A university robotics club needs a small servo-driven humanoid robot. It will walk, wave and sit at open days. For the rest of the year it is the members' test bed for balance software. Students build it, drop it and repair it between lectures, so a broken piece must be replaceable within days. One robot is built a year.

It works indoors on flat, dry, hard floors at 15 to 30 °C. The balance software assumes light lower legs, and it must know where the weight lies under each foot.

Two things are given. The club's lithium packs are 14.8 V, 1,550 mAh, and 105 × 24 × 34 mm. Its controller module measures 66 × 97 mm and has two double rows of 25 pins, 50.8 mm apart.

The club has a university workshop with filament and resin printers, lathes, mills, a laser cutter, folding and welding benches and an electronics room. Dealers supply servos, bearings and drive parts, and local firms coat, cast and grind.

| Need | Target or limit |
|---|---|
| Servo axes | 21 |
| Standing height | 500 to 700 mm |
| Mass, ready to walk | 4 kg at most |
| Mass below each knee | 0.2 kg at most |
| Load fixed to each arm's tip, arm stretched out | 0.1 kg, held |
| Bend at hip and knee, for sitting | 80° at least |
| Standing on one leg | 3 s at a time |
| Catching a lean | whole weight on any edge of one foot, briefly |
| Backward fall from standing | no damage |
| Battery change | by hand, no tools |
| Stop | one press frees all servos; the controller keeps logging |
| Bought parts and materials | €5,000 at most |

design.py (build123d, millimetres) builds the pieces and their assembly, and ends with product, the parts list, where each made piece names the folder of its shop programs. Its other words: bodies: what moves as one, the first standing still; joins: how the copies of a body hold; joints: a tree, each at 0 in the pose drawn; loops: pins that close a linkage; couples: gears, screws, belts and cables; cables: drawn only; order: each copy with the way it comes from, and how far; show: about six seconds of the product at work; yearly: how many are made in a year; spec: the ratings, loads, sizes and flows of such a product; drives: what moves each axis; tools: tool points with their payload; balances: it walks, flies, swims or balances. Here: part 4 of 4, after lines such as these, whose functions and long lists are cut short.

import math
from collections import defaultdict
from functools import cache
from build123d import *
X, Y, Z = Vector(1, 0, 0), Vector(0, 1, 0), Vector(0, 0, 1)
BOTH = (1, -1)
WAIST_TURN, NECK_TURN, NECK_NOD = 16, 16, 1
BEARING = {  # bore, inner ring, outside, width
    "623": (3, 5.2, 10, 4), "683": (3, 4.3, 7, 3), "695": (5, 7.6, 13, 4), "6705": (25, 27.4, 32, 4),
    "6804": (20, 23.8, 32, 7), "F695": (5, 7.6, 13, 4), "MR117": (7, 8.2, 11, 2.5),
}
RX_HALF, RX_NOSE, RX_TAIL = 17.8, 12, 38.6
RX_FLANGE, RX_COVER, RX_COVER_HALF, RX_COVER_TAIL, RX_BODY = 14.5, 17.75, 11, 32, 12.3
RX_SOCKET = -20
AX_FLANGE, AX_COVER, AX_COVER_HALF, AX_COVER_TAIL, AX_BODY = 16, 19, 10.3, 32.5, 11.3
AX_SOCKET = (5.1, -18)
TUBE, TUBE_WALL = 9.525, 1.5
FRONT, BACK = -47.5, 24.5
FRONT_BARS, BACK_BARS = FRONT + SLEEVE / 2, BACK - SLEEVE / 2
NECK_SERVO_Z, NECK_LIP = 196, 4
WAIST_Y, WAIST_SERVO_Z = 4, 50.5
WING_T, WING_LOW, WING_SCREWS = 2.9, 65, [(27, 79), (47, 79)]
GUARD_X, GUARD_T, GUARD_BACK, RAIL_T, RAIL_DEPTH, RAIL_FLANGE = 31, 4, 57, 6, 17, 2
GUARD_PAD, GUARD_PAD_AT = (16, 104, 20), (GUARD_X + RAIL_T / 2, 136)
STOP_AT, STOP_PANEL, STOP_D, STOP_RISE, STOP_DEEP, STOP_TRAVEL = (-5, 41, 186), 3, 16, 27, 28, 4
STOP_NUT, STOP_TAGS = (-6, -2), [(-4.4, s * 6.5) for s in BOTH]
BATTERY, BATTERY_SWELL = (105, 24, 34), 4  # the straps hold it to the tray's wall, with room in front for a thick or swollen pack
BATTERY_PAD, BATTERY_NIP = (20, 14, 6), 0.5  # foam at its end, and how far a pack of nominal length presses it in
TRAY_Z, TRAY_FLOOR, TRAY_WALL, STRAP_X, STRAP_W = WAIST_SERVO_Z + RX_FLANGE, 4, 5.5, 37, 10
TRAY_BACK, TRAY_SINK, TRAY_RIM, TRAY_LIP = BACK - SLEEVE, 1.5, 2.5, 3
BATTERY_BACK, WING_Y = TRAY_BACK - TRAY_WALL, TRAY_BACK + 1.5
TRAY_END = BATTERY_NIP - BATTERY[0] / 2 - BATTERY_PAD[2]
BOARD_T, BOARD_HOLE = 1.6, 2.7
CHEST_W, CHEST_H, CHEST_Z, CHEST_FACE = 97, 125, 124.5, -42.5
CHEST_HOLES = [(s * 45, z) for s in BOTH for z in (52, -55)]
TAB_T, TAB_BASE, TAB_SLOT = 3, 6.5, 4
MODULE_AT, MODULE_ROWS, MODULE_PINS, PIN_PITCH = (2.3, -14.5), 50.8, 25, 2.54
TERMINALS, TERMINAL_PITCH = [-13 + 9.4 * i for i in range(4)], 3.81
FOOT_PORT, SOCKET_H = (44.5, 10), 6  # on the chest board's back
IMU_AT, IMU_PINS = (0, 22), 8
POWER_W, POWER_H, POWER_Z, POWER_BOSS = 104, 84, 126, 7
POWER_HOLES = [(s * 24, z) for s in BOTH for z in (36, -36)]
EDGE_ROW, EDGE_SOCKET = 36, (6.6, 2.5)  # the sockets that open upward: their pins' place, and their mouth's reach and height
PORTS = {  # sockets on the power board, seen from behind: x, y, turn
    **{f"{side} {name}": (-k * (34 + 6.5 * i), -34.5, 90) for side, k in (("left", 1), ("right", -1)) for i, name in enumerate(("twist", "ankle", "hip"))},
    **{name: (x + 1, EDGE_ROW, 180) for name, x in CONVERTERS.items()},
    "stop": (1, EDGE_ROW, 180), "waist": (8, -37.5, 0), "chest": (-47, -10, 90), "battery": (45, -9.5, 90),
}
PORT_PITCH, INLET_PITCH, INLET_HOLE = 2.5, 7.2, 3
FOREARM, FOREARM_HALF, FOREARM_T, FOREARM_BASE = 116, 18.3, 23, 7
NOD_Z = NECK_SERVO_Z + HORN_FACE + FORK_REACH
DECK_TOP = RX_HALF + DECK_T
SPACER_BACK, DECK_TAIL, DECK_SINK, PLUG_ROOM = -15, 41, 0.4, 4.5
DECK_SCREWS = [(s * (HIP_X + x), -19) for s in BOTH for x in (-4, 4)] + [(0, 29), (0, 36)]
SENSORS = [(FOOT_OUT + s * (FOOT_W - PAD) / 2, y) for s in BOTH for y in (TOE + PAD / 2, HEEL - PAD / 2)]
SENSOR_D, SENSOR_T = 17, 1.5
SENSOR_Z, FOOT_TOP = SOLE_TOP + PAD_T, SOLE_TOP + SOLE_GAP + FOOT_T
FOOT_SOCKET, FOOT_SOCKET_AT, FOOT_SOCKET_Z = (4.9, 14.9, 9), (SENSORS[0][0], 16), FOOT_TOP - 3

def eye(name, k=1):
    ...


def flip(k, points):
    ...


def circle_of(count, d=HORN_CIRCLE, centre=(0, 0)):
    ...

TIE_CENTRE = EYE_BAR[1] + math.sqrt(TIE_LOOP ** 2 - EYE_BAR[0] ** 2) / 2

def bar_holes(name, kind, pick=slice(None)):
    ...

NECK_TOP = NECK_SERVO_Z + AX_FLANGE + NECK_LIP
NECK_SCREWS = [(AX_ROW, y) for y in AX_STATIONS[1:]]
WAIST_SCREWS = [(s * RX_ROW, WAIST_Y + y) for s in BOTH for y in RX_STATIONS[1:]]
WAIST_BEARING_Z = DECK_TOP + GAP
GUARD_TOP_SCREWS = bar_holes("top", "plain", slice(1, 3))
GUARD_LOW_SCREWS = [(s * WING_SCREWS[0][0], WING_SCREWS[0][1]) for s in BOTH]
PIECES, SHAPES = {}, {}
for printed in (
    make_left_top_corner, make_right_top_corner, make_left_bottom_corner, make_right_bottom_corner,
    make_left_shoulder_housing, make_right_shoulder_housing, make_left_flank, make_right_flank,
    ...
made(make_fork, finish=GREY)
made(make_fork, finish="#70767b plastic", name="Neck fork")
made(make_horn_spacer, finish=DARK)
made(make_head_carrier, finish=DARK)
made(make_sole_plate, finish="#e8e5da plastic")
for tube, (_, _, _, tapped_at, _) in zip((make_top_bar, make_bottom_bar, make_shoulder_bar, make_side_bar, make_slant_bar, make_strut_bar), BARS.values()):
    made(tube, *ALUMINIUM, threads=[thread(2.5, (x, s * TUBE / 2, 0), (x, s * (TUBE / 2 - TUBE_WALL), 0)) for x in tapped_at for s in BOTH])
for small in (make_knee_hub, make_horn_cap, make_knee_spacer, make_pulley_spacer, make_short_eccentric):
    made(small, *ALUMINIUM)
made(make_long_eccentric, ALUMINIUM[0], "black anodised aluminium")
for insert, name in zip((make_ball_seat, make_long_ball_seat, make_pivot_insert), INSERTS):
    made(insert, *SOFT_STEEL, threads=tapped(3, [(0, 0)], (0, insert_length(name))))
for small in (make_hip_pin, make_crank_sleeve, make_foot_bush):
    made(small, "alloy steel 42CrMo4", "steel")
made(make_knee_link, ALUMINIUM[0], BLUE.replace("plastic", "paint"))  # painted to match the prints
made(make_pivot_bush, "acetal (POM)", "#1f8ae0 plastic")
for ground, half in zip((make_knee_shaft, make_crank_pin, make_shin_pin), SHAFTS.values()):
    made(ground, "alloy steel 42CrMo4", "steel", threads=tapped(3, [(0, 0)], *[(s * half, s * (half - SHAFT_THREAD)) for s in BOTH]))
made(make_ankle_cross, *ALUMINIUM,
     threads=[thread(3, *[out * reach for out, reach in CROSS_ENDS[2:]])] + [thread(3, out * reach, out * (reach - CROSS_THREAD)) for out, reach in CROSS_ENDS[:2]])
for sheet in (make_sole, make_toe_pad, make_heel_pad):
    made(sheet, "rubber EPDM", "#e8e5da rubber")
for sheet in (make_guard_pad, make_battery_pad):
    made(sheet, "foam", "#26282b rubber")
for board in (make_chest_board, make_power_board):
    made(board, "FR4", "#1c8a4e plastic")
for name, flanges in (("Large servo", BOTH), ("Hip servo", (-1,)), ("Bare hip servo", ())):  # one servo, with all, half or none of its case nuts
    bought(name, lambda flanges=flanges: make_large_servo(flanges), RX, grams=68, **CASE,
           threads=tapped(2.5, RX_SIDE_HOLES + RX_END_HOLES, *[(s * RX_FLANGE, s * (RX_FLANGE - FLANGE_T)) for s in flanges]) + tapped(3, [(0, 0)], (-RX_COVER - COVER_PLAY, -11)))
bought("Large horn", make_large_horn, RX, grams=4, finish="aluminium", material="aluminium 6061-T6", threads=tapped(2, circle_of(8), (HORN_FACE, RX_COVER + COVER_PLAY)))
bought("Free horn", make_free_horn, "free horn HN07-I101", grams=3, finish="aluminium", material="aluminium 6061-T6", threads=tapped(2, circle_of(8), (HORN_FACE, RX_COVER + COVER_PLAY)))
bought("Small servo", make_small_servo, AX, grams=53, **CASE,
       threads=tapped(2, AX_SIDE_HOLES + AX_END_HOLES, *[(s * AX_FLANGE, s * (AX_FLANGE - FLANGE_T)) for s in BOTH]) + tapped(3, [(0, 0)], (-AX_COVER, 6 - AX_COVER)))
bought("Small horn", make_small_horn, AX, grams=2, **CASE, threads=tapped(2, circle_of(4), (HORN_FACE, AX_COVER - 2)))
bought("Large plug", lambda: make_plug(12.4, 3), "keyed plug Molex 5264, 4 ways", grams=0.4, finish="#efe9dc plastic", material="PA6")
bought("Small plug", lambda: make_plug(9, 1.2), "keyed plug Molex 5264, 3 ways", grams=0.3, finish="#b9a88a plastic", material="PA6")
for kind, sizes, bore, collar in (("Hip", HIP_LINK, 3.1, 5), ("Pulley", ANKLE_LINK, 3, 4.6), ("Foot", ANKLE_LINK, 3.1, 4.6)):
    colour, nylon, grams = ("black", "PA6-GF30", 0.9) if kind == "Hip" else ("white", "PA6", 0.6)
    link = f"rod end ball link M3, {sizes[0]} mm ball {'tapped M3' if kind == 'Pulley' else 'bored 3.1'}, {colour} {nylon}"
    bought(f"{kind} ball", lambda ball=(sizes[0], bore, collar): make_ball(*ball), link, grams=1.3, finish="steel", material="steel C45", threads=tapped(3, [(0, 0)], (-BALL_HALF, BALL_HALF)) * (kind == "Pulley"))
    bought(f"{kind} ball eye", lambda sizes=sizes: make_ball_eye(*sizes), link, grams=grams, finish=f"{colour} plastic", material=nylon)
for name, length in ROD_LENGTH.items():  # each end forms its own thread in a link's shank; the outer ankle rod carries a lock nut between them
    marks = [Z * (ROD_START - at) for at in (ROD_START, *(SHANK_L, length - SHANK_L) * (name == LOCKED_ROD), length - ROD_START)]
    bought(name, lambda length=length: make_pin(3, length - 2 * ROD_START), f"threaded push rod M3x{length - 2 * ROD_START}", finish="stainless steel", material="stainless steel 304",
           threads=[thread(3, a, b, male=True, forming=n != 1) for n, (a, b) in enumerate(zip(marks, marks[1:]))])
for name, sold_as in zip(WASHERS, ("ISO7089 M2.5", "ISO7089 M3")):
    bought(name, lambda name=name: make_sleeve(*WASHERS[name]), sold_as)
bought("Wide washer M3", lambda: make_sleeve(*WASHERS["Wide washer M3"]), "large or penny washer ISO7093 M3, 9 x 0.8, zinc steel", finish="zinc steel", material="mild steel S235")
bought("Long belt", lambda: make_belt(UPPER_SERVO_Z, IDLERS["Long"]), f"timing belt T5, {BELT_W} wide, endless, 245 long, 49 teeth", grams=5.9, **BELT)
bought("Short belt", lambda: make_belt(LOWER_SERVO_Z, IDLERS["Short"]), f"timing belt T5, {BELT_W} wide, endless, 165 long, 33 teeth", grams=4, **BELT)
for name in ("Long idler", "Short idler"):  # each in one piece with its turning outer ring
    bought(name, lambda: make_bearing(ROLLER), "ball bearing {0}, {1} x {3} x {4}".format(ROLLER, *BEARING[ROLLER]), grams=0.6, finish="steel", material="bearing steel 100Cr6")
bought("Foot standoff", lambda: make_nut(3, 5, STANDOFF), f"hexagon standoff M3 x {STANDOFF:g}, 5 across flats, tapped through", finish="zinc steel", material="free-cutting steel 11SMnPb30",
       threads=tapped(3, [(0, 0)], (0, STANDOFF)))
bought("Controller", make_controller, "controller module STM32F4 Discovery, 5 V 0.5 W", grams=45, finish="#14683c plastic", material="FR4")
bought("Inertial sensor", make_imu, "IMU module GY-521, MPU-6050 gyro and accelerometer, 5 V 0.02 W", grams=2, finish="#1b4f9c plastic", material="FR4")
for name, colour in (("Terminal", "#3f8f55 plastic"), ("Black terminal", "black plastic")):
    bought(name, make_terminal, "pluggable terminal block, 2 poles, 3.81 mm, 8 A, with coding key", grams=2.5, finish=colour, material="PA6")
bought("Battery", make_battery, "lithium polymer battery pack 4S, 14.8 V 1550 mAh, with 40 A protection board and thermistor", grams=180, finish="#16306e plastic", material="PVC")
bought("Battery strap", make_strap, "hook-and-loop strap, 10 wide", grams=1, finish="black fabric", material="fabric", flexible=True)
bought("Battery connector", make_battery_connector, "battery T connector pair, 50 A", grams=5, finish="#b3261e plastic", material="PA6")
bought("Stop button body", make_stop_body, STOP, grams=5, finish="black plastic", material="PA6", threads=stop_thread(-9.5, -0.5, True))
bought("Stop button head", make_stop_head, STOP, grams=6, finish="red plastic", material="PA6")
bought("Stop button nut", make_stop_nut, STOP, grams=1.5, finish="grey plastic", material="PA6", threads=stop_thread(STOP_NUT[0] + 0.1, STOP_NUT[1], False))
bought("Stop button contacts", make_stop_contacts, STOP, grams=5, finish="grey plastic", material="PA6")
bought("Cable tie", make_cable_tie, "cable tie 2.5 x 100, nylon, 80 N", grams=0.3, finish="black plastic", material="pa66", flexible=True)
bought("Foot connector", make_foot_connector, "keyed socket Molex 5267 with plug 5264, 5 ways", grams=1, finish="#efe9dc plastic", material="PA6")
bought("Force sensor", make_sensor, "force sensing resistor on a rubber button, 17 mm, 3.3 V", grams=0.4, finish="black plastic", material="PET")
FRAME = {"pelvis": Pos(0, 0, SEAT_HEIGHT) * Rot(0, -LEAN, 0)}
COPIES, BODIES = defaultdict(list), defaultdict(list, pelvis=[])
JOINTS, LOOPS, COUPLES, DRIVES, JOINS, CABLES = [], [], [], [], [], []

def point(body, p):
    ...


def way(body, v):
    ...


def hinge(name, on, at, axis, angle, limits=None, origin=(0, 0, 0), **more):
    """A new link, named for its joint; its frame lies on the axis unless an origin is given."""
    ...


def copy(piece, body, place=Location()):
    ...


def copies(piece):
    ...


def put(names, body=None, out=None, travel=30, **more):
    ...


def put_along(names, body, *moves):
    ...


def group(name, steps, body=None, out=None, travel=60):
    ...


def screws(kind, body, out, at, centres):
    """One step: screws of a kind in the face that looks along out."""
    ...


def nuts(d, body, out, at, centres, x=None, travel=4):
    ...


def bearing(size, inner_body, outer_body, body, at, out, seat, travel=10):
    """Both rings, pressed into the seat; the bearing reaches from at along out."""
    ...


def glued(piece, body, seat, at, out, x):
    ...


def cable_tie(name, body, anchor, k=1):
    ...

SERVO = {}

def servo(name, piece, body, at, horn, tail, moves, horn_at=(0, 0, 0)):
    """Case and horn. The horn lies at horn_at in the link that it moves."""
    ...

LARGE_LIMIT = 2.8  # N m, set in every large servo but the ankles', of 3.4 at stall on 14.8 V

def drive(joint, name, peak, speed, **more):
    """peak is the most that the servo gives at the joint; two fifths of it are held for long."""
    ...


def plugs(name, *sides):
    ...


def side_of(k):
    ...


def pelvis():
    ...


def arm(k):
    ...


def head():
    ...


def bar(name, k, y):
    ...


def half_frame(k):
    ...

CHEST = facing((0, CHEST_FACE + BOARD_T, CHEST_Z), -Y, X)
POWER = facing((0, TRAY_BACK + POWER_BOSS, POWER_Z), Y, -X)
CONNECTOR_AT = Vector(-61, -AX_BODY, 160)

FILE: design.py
def torso():
    body = hinge("waist", "pelvis", (0, WAIST_Y, 0), Z, WAIST_TURN, origin=(0, -WAIST_Y, 0))
    neck = hinge("neck turn", body, (0, 0, NOD_Z), Z, NECK_TURN)
    waist_at = (0, WAIST_Y, WAIST_SERVO_Z)
    aside = put(servo(body, "Large servo", body, waist_at, -Z, -Y, "pelvis", waist_at)) + plugs(body, 1)
    aside += put(plate := copy("Waist plate", body), body, -Z, 15) + screws(("sunk", 2.5, 14), body, -Z, DECK_TOP + 1, WAIST_SCREWS)
    aside += bearing("6705", "pelvis", body, body, Vector(0, WAIST_Y, WAIST_BEARING_Z + BEARING["6705"][3]), -Z, plate)
    aside += put(deck := copy("Deck", "pelvis"), body, -Z, 15) + screws(("sunk", 2, 14), "pelvis", -Z, RX_HALF + DECK_SINK, circle_of(8, centre=(0, WAIST_Y)))
    JOINS.append(["Bearing 6705 inner ring-1", deck, "press"])
    steps = group("waist", aside, body, Z, 30) + screws(("sunk", 3, 14, True), "pelvis", Z, DECK_TOP, DECK_SCREWS)
    drive(body, body, LARGE_LIMIT, 330)

    floor = TRAY_Z + TRAY_FLOOR
    steps += put(tray := copy("Battery tray", body), body, Z) + screws(("sunk", 2.5, 8), body, Z, floor - TRAY_SINK, WAIST_SCREWS)
    steps += glued("Battery pad", body, tray, (TRAY_END, BATTERY_BACK - BATTERY[1] / 2, floor + BATTERY_PAD[1] / 2), X, Y)
    steps += put(copy("Power board", body, POWER), body, Y, 10)
    steps += screws(("button", 2.5, 8, True), body, Y, TRAY_BACK + POWER_BOSS + BOARD_T, [(x, POWER_Z + z) for x, z in POWER_HOLES])

    left = half_frame(1)
    for name, y in (("top", FRONT_BARS), ("top", BACK_BARS), ("bottom", FRONT_BARS)):
        left += put(bar(name, 1, y)[0], body, -X, 35)
    steps += group("left half frame", left, body, X, 110)

    aside = put(servo(neck, "Small servo", body, (0, 0, NECK_SERVO_Z), Z, -Y, neck, (0, 0, NECK_SERVO_Z - NOD_Z))) + plugs(neck, -1)
    for k in BOTH:
        aside += put(copy(f"{side_of(k)[1]} neck cheek", body), body, X * k, 15) + screws(("sunk", 2, 8), body, Z, NECK_TOP, flip(k, NECK_SCREWS))
    steps += group("neck", aside, body, -X, 90)

    aside = put(board := copy("Chest board", body, CHEST))
    parts = [copy("Black terminal" if i == 2 else "Terminal", body, CHEST * Pos(x, -CHEST_H / 2, BOARD_T)) for i, x in enumerate(TERMINALS)]
    aside += put(parts, body, -Y, 15) + put(imu := copy("Inertial sensor", body, CHEST * Pos(*IMU_AT)), body, Y, 10)
    aside += put(module := copy("Controller", body, CHEST * Pos(*MODULE_AT)), body, Y, 15)
    JOINS.extend([name, board, "solder"] for name in [*parts, imu, module])  # headers and socket strips are soldered; plugs and module pull off them
    aside += put([copy(f"{side_of(k)[1]} {tab} tab", body) for k in BOTH for tab in ("upper", "lower")], body, -Y, 20)
    corners = [(x, CHEST_Z + z) for x, z in CHEST_HOLES]
    aside += screws(("sunk", 2.5, 8), body, -Y, CHEST_FACE - TAB_T, corners) + nuts(2.5, body, Y, CHEST_FACE + BOARD_T, corners)
    steps += [{"group": "chest board", "steps": aside}] + put_along("@chest board", body, X * -18, Y * -40)
    steps += group("right half frame", half_frame(-1), body, -X, 110)

    both = lambda points: points + flip(-1, points)
    steps += screws(("sunk", 2.5, 20, True), body, -Y, FRONT, bar_holes("top", "plain") + bar_holes("bottom", "plain"))
    steps += screws(("sunk", 2.5, 12), body, -Y, FRONT, bar_holes("bottom", "tapped"))
    steps += screws(("sunk", 2.5, 20, True), body, Y, BACK, [hole for hole in bar_holes("top", "plain") if hole not in GUARD_TOP_SCREWS])
    steps += screws(("cap", 2.5, 16, True, "blackened steel"), body, -Y, FRONT_BARS - TUBE / 2, both(bar_holes("side", "plain") + bar_holes("slant", "plain")))
    steps += screws(("sunk", 2.5, 8, True), body, Y, WING_Y + WING_T, both(WING_SCREWS[1:]))

    FRAME[button := "stop button"] = FRAME[body]  # its own spring holds the head up, and its latch holds it down
    JOINTS.append({"name": button, "type": "slide", "on": body, "moves": button, "at": point(body, Vector(STOP_AT) + Z * STOP_RISE), "axis": way(body, -Z), "range": [0, STOP_TRAVEL]})
    steps += put(guard := copy("Back guard", body), body, Y, 50)
    steps += screws(("sunk", 2.5, 25, True), body, Y, BACK + GUARD_T, GUARD_TOP_SCREWS) + screws(("sunk", 2.5, 12, True), body, Y, WING_Y + WING_T + GUARD_T, GUARD_LOW_SCREWS)
    steps += [step for k in BOTH for step in glued("Guard pad", body, guard, (k * GUARD_PAD_AT[0], GUARD_BACK, GUARD_PAD_AT[1]), Y, X)]
    steps += put([copy("Stop button body", body, Pos(STOP_AT)), copy("Stop button head", button, Pos(STOP_AT))], body, Z, 15)
    for part, drop in (("nut", STOP_PANEL + STOP_NUT[1]), ("contacts", 0)):
        steps += put(copy(f"Stop button {part}", body, Pos(Vector(STOP_AT) - Z * drop)), body, -Z, 12)
    steps += [step for name in ("guard", "rail") for k in BOTH for step in cable_tie(name, body, guard, k)]
    steps += put_along(battery := copy("Battery", body, Pos(0, BATTERY_BACK, floor)), body, Z * (TRAY_LIP + 0.5), X * 130)
    straps = [copy("Battery strap", body, Pos(s * STRAP_X, BATTERY_BACK, floor)) for s in BOTH]
    steps += put(straps, in_place="wound")
    JOINS.extend([strap, other, "tie"] for strap in straps for other in (battery, tray))  # closed by hook and loop
    steps += put_along(copy("Battery connector", body, Pos(CONNECTOR_AT) * Rot(0, 0, 180)), body, Y * -5.5, X * 12, Z * 80)
    return steps + arm(1) + arm(-1) + head()


ORDER = pelvis() + torso()


# ---------------------------------------------------------------- cables

RED, BLACK = "#c22026 rubber", "black rubber"
# A lead of three to five wires is drawn as one cable, without its plug on the board; the battery's balance lead is left out
FLAT_LEAD, WIRE, BATTERY_WIRE, FILM = 1.4, 1.6, 3, 0.5
BUNDLE = [(-1.5, -0.4), (1.5, -0.4), (0, -0.4), (0, 1.2)]  # the leads' places in a tie: to the side, and out from its middle


def on(body, *points, k=1):
    """Places that a lead passes on one link, given for the left side."""
    return [(body, point(body, (k * x, y, z)), None) for x, y, z in points]


def tied(name, body, k, slot=2, toward=-1):
    """A lead's place in a cable tie, and its way through."""
    (at, out, run), (side, rise) = eye(name, k), BUNDLE[slot]
    return [(body, point(body, at + out * (TIE_CENTRE + rise) + run.cross(out) * side * k), way(body, run * toward))]


def end(body, place, at, toward):
    """A lead's end, and the way in which it leaves."""
    return [(body, point(body, (place * Pos(at)).position), way(body, (place * Pos(toward)).position - place.position))]


def plug(name, s, toward=None, across=0):
    """The wires leave a servo's plug straight out, or bent over along its case."""
    body, place, (case, _) = SERVO[name]
    if case.startswith("Small"):
        return end(body, place, (s * AX_SOCKET[0], AX_SOCKET[1], -AX_COVER - (2 if toward else 1.2)), toward or -Z)
    return end(body, place, (s * (RX_BODY + 1.8), RX_SOCKET + 2 * toward.Y, across) if toward else (s * (RX_BODY + 3), RX_SOCKET, 0), toward or X * s)


def port(name, pole=0):
    """pole counts half pitches from the socket's middle. The battery's wires are soldered in."""
    x, y, angle = PORTS[name]
    place = POWER * Pos(x, y) * Rot(0, 0, angle)
    if y == EDGE_ROW:
        return end("waist", place, (pole * PORT_PITCH / 2, -EDGE_SOCKET[0], BOARD_T + EDGE_SOCKET[1]), -Y)
    pitch, height = (INLET_PITCH, 0) if name == "battery" else (PORT_PITCH, SOCKET_H)
    return end("waist", place, (pole * pitch / 2, 0, BOARD_T + height), Z)


def terminal(index, pole):
    return end("waist", CHEST, (TERMINALS[index] + pole * TERMINAL_PITCH / 2, -CHEST_H / 2 - 11, BOARD_T + 1.5), -Y)


def lead(d, finish, *runs):
    """Through each free place it follows the circle that passes the place before and the place after."""
    stops = [stop for run in runs for stop in run]
    points = [at for _, at, _ in stops]
    bends = [(b - a) * (c - b).length / (b - a).length + (c - b) * (b - a).length / (c - b).length for a, b, c in zip(points, points[1:], points[2:])]
    ways = [stops[0][2], *[bend if held is None else held for (_, _, held), bend in zip(stops[1:], bends)], -stops[-1][2]]
    CABLES.append({"d": d, "finish": finish, "through": [[body, at, toward.normalized()] for (body, at, _), toward in zip(stops, ways)]})


def leg_leads(k):
    """They are tied to the guard above the waist and to the rib below it, inboard of the cranks, with slack between.
    The leads to the thigh hang in a loop beside the rib: 175 or more from the tie, where the hip's whole range takes up 150."""
    side = side_of(k)[0]
    thigh, shin, foot = f"{side} hip twist", f"{side} knee", f"{side} ankle roll"
    lead(FLAT_LEAD, BLACK, port(f"{side} hip"), on("waist", (40, 35, 101), (8, 34, 99), k=k), tied("guard", "waist", k, 0),
         on("pelvis", (8, 40, 28), (13, 49, -6), (12, 37, -11), k=k), tied("rib", "pelvis", k, 3, 1), on("pelvis", (18, 17, 13), (21, -4, 16), (20, -10, 20), (19, -15, 21), k=k), plug(f"{side} pitch", -k))
    lead(FLAT_LEAD, BLACK, plug(f"{side} pitch", k), on("pelvis", (24, -21, -24), (57, -17, -20), (72, -31, -14), (74, -39, -11), (73, -47, 10), (69, -34, 23), k=k), plug(f"{side} roll", k))
    lead(FLAT_LEAD, BLACK, port(f"{side} twist"), on("waist", (33, 33, 85), k=k), tied("guard", "waist", k, 1), on("pelvis", (32, 36, 37), (21, 36, 16), k=k), tied("rib", "pelvis", k, 0),
         on("pelvis", (11, 12, -18), (7, -23, -24), k=k), on(f"{side} hip pitch", (-44, -7, -37), (-29, 14, -24), k=k), plug(f"{side} twist", -k))
    lead(FLAT_LEAD, BLACK, plug(f"{side} twist", k), on(f"{side} hip roll", (25, 22, -15), k=k), on(thigh, (25, 23, -53), (41, 32, -61), (37, 44, -47), (14, 47, -38), k=k), plug(f"{side} knee", -k, -Y))
    lead(FLAT_LEAD, BLACK, port(f"{side} ankle"), on("waist", (33, 33, 88), (24, 31, 87), k=k), tied("guard", "waist", k, 2), on("pelvis", (23, 40, 35), (18, 46, 27), k=k), tied("rib", "pelvis", k, 2),
         on("pelvis", (17, 12, -18), (18, -12, -25), (9, -34, -37), (6, -34, -59), (15, -38, -64), (25, -41, -49), k=k), on(thigh, (-27, -32, -33), (-9, -30, -29), (-3, -24, -33), k=k), plug(f"{side} inner ankle", k))
    lead(FLAT_LEAD, BLACK, plug(f"{side} inner ankle", -k, Y, 5), on(thigh, (1, -11, -75), k=k), plug(f"{side} outer ankle", -k, Y, 5))
    socket = Pos(k * FOOT_SOCKET_AT[0], FOOT_SOCKET_AT[1], FOOT_SOCKET_Z)
    lead(FLAT_LEAD, BLACK, end("waist", CHEST, (k * FOOT_PORT[0], FOOT_PORT[1], -SOCKET_H), -Z), on("waist", (40, -26, 127), (39, -29, 69), (27, -13, 52), k=k),
         on("pelvis", (17, 14, 44), (20, 36, 20), k=k), tied("rib", "pelvis", k, 1), on("pelvis", (10, 4, -25), (10, -22, -28), (2, -29, -56), (14, -31, -64), (21, -33, -51), k=k),
         on(thigh, (-30, -31, -31), (-14, -41, -41), (-7, -36, -41), (-5, -12, -40), (-5, 15, -48), (1, 16, -66), (12, 16, -107), k=k), on(shin, (15, 23, -5), (6, 13, -49), k=k), tied("shin", shin, k),
         on(shin, (5, 11, -83), k=k), on(foot, (25, 12, 7), (40, -13, 8), (36, -29, -4), k=k), tied("foot", foot, k, toward=1), on(foot, (31, 3, -6), (31, 11, -5), k=k), end(foot, socket, Z * FOOT_SOCKET[2], Z))
    sensors = [lambda toward, x=x, y=y: end(foot, Pos(k * x, y, SENSOR_Z + SENSOR_T / 2), toward * SENSOR_D / 2, toward) for x, y in SENSORS]
    tails = [end(foot, socket, Y * 4 * s - Z * 0.8, Y * s) for s in BOTH]
    for a, b in ((sensors[2](X * k), sensors[0](X * -k)), (sensors[3](X * k), sensors[1](X * -k)), (sensors[0](Y), tails[1]), (sensors[1](-Y), tails[0])):
        lead(FILM, BLACK, a, b)  # each inner sensor's own two wires pass its neighbour


def arm_leads(k):
    side = side_of(k)[0]
    upper = f"{side} shoulder roll"
    lead(FLAT_LEAD, BLACK, port(f"{side} arm"), on("waist", (39, 31, 178), k=k), tied("rail", "waist", k, toward=1), on("waist", (48, 44, 199), (84, 51, 184), k=k),
         on(upper, (-13, 35, -8), (-20, 4, -18), (-17, -20, -18), k=k), plug(upper, k, X * k))
    lead(FLAT_LEAD, BLACK, plug(upper, -k, X * -k), on(upper, (16, -22, -20), (20, -5, -39), (21, 3, -57), k=k), plug(f"{side} elbow", k, -Y))


def trunk_leads():
    run = lambda *points: on("waist", *points)
    lead(FLAT_LEAD, BLACK, port("waist"), run((-8, 31, 85)), tied("guard", "waist", -1, 3), run((-13, 24, 58)), plug("waist", 1, Y))
    lead(FLAT_LEAD, BLACK, port("shoulders"), run((13, 15, 177), (17, -2, 166), (29, -1, 154)), plug("left shoulder pitch", 1))
    lead(FLAT_LEAD, BLACK, plug("left shoulder pitch", -1), run((0, -5, 147)), plug("right shoulder pitch", 1))
    lead(FLAT_LEAD, BLACK, port("neck"), run((-18, 17, 179), (-30, -8, 188), (-35, -16, 214)), on("neck nod", (-33, -4, -5), (-31, 3, 13)), plug("neck nod", -1))
    lead(FLAT_LEAD, BLACK, plug("neck nod", 1), on("neck nod", (-30, 15, 16), (-9, 27, -4)), run((-24, 7, 218), (-32, -15, 206), (-31, -21, 171)), plug("neck turn", -1))
    cell = lambda y: end("waist", Location(), (-BATTERY[0] / 2, BATTERY_BACK - y, TRAY_Z + TRAY_FLOOR + 26), -X)
    tail = lambda y, s: end("waist", Pos(CONNECTOR_AT), (0, -y, 12 * s), Z * s)
    lead(BATTERY_WIRE, RED, cell(19), run((-69, -16, 109)), tail(9.5, -1))
    lead(BATTERY_WIRE, BLACK, cell(13), run((-66, -10, 105), (-63, -12, 128)), tail(3.5, -1))
    lead(BATTERY_WIRE, RED, tail(9.5, 1), run((-58, -8, 191), (-54, 28, 174), (-50, 46, 124)), port("battery", -1))
    lead(BATTERY_WIRE, BLACK, tail(3.5, 1), run((-58, -6, 187), (-55, 26, 171), (-48, 42, 132)), port("battery", 1))
    tag = lambda i: end("waist", Pos(STOP_AT), (*STOP_TAGS[i], -STOP_DEEP - 6), -Z)
    lead(FLAT_LEAD, BLACK, tag(0), run((1, 47, 143), (13, 42, 158), (11, 29, 176), (3, 24, 177)), port("stop", -1))
    lead(FLAT_LEAD, BLACK, tag(1), run((0, 35, 144), (10, 33, 157), (11, 27, 173), (5, 23, 175)), port("stop", 1))
    lead(WIRE, RED, terminal(0, -1), run((-17, -43, 46), (-25, -39, 45), (-29, -37, 48), (-35, -31, 53), (-34, 3, 49), (-11, 18, 51), (18, 28, 74), (33, 35, 108)), port("chest", 3))
    lead(WIRE, BLACK, terminal(0, 1), run((-13, -40, 44), (-26, -30, 47), (-40, -23, 50), (-33, 7, 50), (-9, 23, 55), (16, 27, 76), (31, 39, 104)), port("chest", 1))
    lead(WIRE, RED, terminal(1, -1), run((15, -42, 43), (33, -37, 55), (42, -29, 99), (57, -21, 121), (78, -25, 97), (65, -22, 59), (61, -17, 59), (57, 8, 87), (52, 34, 95)), port("chest", -5))
    lead(WIRE, BLACK, terminal(1, 1), run((17, -37, 43), (30, -36, 57), (39, -29, 96), (57, -17, 111), (76, -19, 85), (66, -15, 64), (57, -8, 71), (63, 12, 108), (64, 35, 104), (48, 36, 104)), port("chest", -7))
    lead(WIRE, BLACK, terminal(2, -1), run((13, -32, 42), (22, -23, 45), (24, 5, 45), (22, 24, 65), (20, 38, 100), (35, 36, 124)), port("chest", 7))
    lead(WIRE, BLACK, terminal(2, 1), run((16, -32, 43), (21, -26, 46), (25, 3, 48), (25, 24, 66), (24, 38, 99), (37, 35, 121)), port("chest", 5))
    lead(WIRE, RED, terminal(3, -1), run((33, -53, 43), (41, -39, 61), (46, -33, 97), (56, -29, 105), (77, -21, 88), (64, -26, 65), (56, -26, 73), (68, 6, 118), (60, 35, 119)), port("chest", -1))
    lead(WIRE, BLACK, terminal(3, 1), run((19, -43, 46), (28, -41, 45), (35, -39, 52), (44, -34, 66), (51, -28, 82), (61, -6, 113), (67, 25, 123), (57, 37, 119)), port("chest", -3))


for k in BOTH:
    leg_leads(k)
    arm_leads(k)
trunk_leads()


if __name__ == "__main__":
    assembly = Compound(children=[
        *copies("Left top corner"),  # Left top corner
        *copies("Right top corner"),  # Right top corner
        *copies("Left bottom corner"),  # Left bottom corner
        *copies("Right bottom corner"),  # Right bottom corner
        *copies("Left shoulder housing"),  # Left shoulder housing
        *copies("Right shoulder housing"),  # Right shoulder housing
        *copies("Left flank"),  # Left flank
        *copies("Right flank"),  # Right flank
        *copies("Left rear corner"),  # Left rear corner
        *copies("Right rear corner"),  # Right rear corner
        *copies("Left neck cheek"),  # Left neck cheek
        *copies("Right neck cheek"),  # Right neck cheek
        *copies("Left upper tab"),  # Left upper tab
        *copies("Right upper tab"),  # Right upper tab
        *copies("Left lower tab"),  # Left lower tab
        *copies("Right lower tab"),  # Right lower tab
        *copies("Waist plate"),  # Waist plate
        *copies("Battery tray"),  # Battery tray
        *copies("Back guard"),  # Back guard
        *copies("Arm plate"),  # Arm plate
        *copies("Forearm"),  # Forearm
        *copies("Face"),  # Face
        *copies("Centre rib"),  # Centre rib
        *copies("Left side plate"),  # Left side plate
        *copies("Right side plate"),  # Right side plate
        *copies("Pelvis spacer"),  # Pelvis spacer
        *copies("Deck"),  # Deck
        *copies("Hip crank"),  # Hip crank
        *copies("Hip block"),  # Hip block
        *copies("Bearing retainer"),  # Bearing retainer
        *copies("Left hip yoke"),  # Left hip yoke
        *copies("Right hip yoke"),  # Right hip yoke
        *copies("Left hip tie"),  # Left hip tie
        *copies("Right hip tie"),  # Right hip tie
        *copies("Thigh head"),  # Thigh head
        *copies("Left servo strip"),  # Left servo strip
        *copies("Right servo strip"),  # Right servo strip
        *copies("Knee bracket"),  # Knee bracket
        *copies("Drive pulley"),  # Drive pulley
        *copies("Knee pulley"),  # Knee pulley
        *copies("Knee crank"),  # Knee crank
        *copies("Shin"),  # Shin
        *copies("Left foot"),  # Left foot
        *copies("Right foot"),  # Right foot
        *copies("Fork"),  # Fork
        *copies("Neck fork"),  # Neck fork
        *copies("Horn spacer"),  # Horn spacer
        *copies("Head carrier"),  # Head carrier
        *copies("Sole plate"),  # Sole plate
        *copies("Top bar"),  # Top bar
        *copies("Bottom bar"),  # Bottom bar
        *copies("Shoulder bar"),  # Shoulder bar
        *copies("Side bar"),  # Side bar
        *copies("Slant bar"),  # Slant bar
        *copies("Strut bar"),  # Strut bar
        *copies("Knee hub"),  # Knee hub
        *copies("Horn cap"),  # Horn cap
        *copies("Knee spacer"),  # Knee spacer
        *copies("Pulley spacer"),  # Pulley spacer
        *copies("Short eccentric"),  # Short eccentric
        *copies("Long eccentric"),  # Long eccentric
        *copies("Ball seat"),  # Ball seat
        *copies("Long ball seat"),  # Long ball seat
        *copies("Pivot insert"),  # Pivot insert
        *copies("Hip pin"),  # Hip pin
        *copies("Crank sleeve"),  # Crank sleeve
        *copies("Foot bush"),  # Foot bush
        *copies("Knee link"),  # Knee link
        *copies("Pivot bush"),  # Pivot bush
        *copies("Knee shaft"),  # Knee shaft
        *copies("Crank pin"),  # Crank pin
        *copies("Shin pin"),  # Shin pin
        *copies("Ankle cross"),  # Ankle cross
        *copies("Sole"),  # Sole
        *copies("Toe pad"),  # Toe pad
        *copies("Heel pad"),  # Heel pad
        *copies("Guard pad"),  # Guard pad
        *copies("Battery pad"),  # Battery pad
        *copies("Chest board"),  # Chest board
        *copies("Power board"),  # Power board
        *copies("Large servo"),  # Large servo
        *copies("Hip servo"),  # Hip servo
        *copies("Bare hip servo"),  # Bare hip servo
        *copies("Large horn"),  # Large horn
        *copies("Free horn"),  # Free horn
        *copies("Small servo"),  # Small servo
        *copies("Small horn"),  # Small horn
        *copies("Large plug"),  # Large plug
        *copies("Small plug"),  # Small plug
        *copies("Hip ball"),  # Hip ball
        *copies("Hip ball eye"),  # Hip ball eye
        *copies("Pulley ball"),  # Pulley ball
        *copies("Pulley ball eye"),  # Pulley ball eye
        *copies("Foot ball"),  # Foot ball
        *copies("Foot ball eye"),  # Foot ball eye
        *copies("Pitch rod"),  # Pitch rod
        *copies("Roll rod"),  # Roll rod
        *copies("Ankle rod"),  # Ankle rod
        *copies("Outer ankle rod"),  # Outer ankle rod
        *copies("Washer M2.5"),  # Washer M2.5
        *copies("Washer M3"),  # Washer M3
        *copies("Wide washer M3"),  # Wide washer M3
        *copies("Long belt"),  # Long belt
        *copies("Short belt"),  # Short belt
        *copies("Long idler"),  # Long idler
        *copies("Short idler"),  # Short idler
        *copies("Foot standoff"),  # Foot standoff
        *copies("Controller"),  # Controller
        *copies("Inertial sensor"),  # Inertial sensor
        *copies("Terminal"),  # Terminal
        *copies("Black terminal"),  # Black terminal
        *copies("Battery"),  # Battery
        *copies("Battery strap"),  # Battery strap
        *copies("Battery connector"),  # Battery connector
        *copies("Stop button body"),  # Stop button body
        *copies("Stop button head"),  # Stop button head
        *copies("Stop button nut"),  # Stop button nut
        *copies("Stop button contacts"),  # Stop button contacts
        *copies("Cable tie"),  # Cable tie
        *copies("Foot connector"),  # Foot connector
        *copies("Force sensor"),  # Force sensor
        *copies("Bearing 6804 inner ring"),  # Bearing 6804 inner ring
        *copies("Bearing 6804 outer ring"),  # Bearing 6804 outer ring
        *copies("Sunk screw M2.5x8"),  # Sunk screw M2.5x8
        *copies("Sunk screw M2.5x20"),  # Sunk screw M2.5x20
        *copies("Forming sunk screw M2.5x10"),  # Forming sunk screw M2.5x10
        *copies("Sunk screw M2x16"),  # Sunk screw M2x16
        *copies("Button screw M2.5x8"),  # Button screw M2.5x8
        *copies("Bearing 683 inner ring"),  # Bearing 683 inner ring
        *copies("Bearing 683 outer ring"),  # Bearing 683 outer ring
        *copies("Button screw M3x12"),  # Button screw M3x12
        *copies("Bearing 695 inner ring"),  # Bearing 695 inner ring
        *copies("Bearing 695 outer ring"),  # Bearing 695 outer ring
        *copies("Bearing F695 inner ring"),  # Bearing F695 inner ring
        *copies("Bearing F695 outer ring"),  # Bearing F695 outer ring
        *copies("Sunk screw M3x8"),  # Sunk screw M3x8
        *copies("Sunk screw M2x8"),  # Sunk screw M2x8
        *copies("Sunk screw M3x12"),  # Sunk screw M3x12
        *copies("Sunk screw M2x14"),  # Sunk screw M2x14
        *copies("Button screw M3x8"),  # Button screw M3x8
        *copies("Button screw M3x20"),  # Button screw M3x20
        *copies("Sunk screw M3x30"),  # Sunk screw M3x30
        *copies("Button screw M2.5x25"),  # Button screw M2.5x25
        *copies("Nut M3"),  # Nut M3
        *copies("Bearing 623 inner ring"),  # Bearing 623 inner ring
        *copies("Bearing 623 outer ring"),  # Bearing 623 outer ring
        *copies("Button screw M3x10"),  # Button screw M3x10
        *copies("Forming button screw M3x6"),  # Forming button screw M3x6
        *copies("Sunk screw M3x16"),  # Sunk screw M3x16
        *copies("Button screw M3x14"),  # Button screw M3x14
        *copies("Forming sunk screw M2.5x12"),  # Forming sunk screw M2.5x12
        *copies("Forming sunk screw M2x8"),  # Forming sunk screw M2x8
        *copies("Forming button screw M2.5x10"),  # Forming button screw M2.5x10
        *copies("Sunk screw M2x6"),  # Sunk screw M2x6
        *copies("Button screw M3x16"),  # Button screw M3x16
        *copies("Sunk screw M2.5x14"),  # Sunk screw M2.5x14
        *copies("Cap screw M3x10"),  # Cap screw M3x10
        *copies("Sunk screw M2.5x16"),  # Sunk screw M2.5x16
        *copies("Nut M2.5"),  # Nut M2.5
        *copies("Button screw M2.5x16"),  # Button screw M2.5x16
        *copies("Bearing 6705 inner ring"),  # Bearing 6705 inner ring
        *copies("Bearing 6705 outer ring"),  # Bearing 6705 outer ring
        *copies("Forming sunk screw M3x14"),  # Forming sunk screw M3x14
        *copies("Forming button screw M2.5x8"),  # Forming button screw M2.5x8
        *copies("Sunk screw M2.5x12"),  # Sunk screw M2.5x12
        *copies("Forming sunk screw M2.5x20"),  # Forming sunk screw M2.5x20
        *copies("Black forming cap screw M2.5x16"),  # Black forming cap screw M2.5x16
        *copies("Forming sunk screw M2.5x8"),  # Forming sunk screw M2.5x8
        *copies("Forming sunk screw M2.5x25"),  # Forming sunk screw M2.5x25
        *copies("Sunk screw M2x10"),  # Sunk screw M2x10
        *copies("Nut M2"),  # Nut M2
        *copies("Sunk screw M2x12"),  # Sunk screw M2x12
        *copies("Nut M6"),  # Nut M6
        *copies("Sunk screw M6x12"),  # Sunk screw M6x12
    ])


def move(seconds, angles):
    return {"move": {**{d["joint"]: 0 for d in DRIVES}, **angles}, "seconds": seconds}


GREETING = {"right shoulder pitch": 110, "right shoulder roll": 20, "waist": -20, "neck turn": -25, "neck nod": -12}
KICK = {"left hip pitch": 16, "left hip roll": -14, "left hip twist": -11, "left ankle roll": -5, "right hip pitch": 4, "right ankle pitch": -40}
CHEER = {
    "left shoulder pitch": 95, "right shoulder pitch": 120, "left shoulder roll": 10, "right shoulder roll": 44, "left elbow": -45, "right elbow": -23,
    "waist": -16, "neck turn": -16, "neck nod": -25, "right hip pitch": 4, "right hip roll": -8, "right hip twist": 20, "right knee": 7, "right ankle roll": -20,
}

product = {
    "name": "Small humanoid robot with 21 servo axes",
    "yearly": 1,
    "pieces": PIECES,
    "bodies": BODIES,
    "joins": JOINS,
    "joints": JOINTS,
    "loops": LOOPS,
    "couples": COUPLES,
    "drives": DRIVES,
    "tools": [{"on": f"Forearm-{n}", "at": point(f"{side} elbow", (-k * 14, 0, -FOREARM)), "payload_kg": 0.1} for n, side, k in ((1, "left", 1), (2, "right", -1))],
    "balances": True,
    # Battery rail, 14.8 V: 40 A pack > T connector > two 2.5 mm2 wires > 30 A blade fuse on the power board. All 21 drives at their peaks draw 29.5 A.
    # Servo rail, 14.8 V, 30 A: three P-channel transistors behind the fuse; the stop button's closed contact ("stop" pair) holds their gates, and opening it cuts all 21 drives.
    # Four small servo rails, 11.8 V, 3 A each: a 5 A step-down converter with a 3 A fuse for each lead of two servos (1.5 A each at stall), fed from the servo rail.
    # Logic rail, 14.8 V, 1 A resettable fuse: eight-way "chest" plug > chest board > 5 V 1 A step-down (controller, inertial sensor, sending TTL buffer, ports) > 3.3 V (RS-485 driver, receiving TTL buffer, sensors).
    # Each servo holds its own driver and angle potentiometer; none has a brake.
    #   RS-485 bus, from the "chest" plug; four-way leads from the servo rail, each with a 3 A fuse and two servos at most (2.9 A at their torque limits):
    #     "hip" > pitch > roll servo; "twist" > twist > knee servo; "ankle" > inner > outer ankle servo; "waist" > waist servo.
    #   TTL bus, 5 V half duplex through two buffers and the "chest" plug; three-way leads from the small servo rails:
    #     "shoulders" > left > right shoulder pitch; "arm" > shoulder roll > elbow; "neck" > nod > turn.
    # Inputs of the controller: gyro and accelerometer, by I2C on the chest board; four force sensors in each foot, by the foot's connector and a flat lead
    # to the chest board's back; the servo rail's voltage, by the "chest" plug.
    "cables": CABLES,
    "order": ORDER,
    "show": [
        move(1.2, {**GREETING, "right elbow": 60, "left shoulder pitch": -15, "left shoulder roll": 15}),
        move(0.5, {**GREETING, "right elbow": -15, "left shoulder pitch": -15, "left shoulder roll": 15}),
        move(0.5, {**GREETING, "right elbow": 60, "left shoulder pitch": -15, "left shoulder roll": 15}),
        move(1.1, {**KICK, "left knee": 30, "left ankle pitch": -45, "right shoulder pitch": 40, "left elbow": 40, "waist": 12, "neck turn": 15, "neck nod": 20}),
        move(0.5, {**KICK, "left ankle pitch": -20, "right shoulder pitch": 40, "left elbow": 40, "waist": 12, "neck turn": 15, "neck nod": 20}),
        move(1.2, CHEER),
        move(1.2, {}),
    ],
    "spec": {"grams": 3100, "volts": 14.8},
}
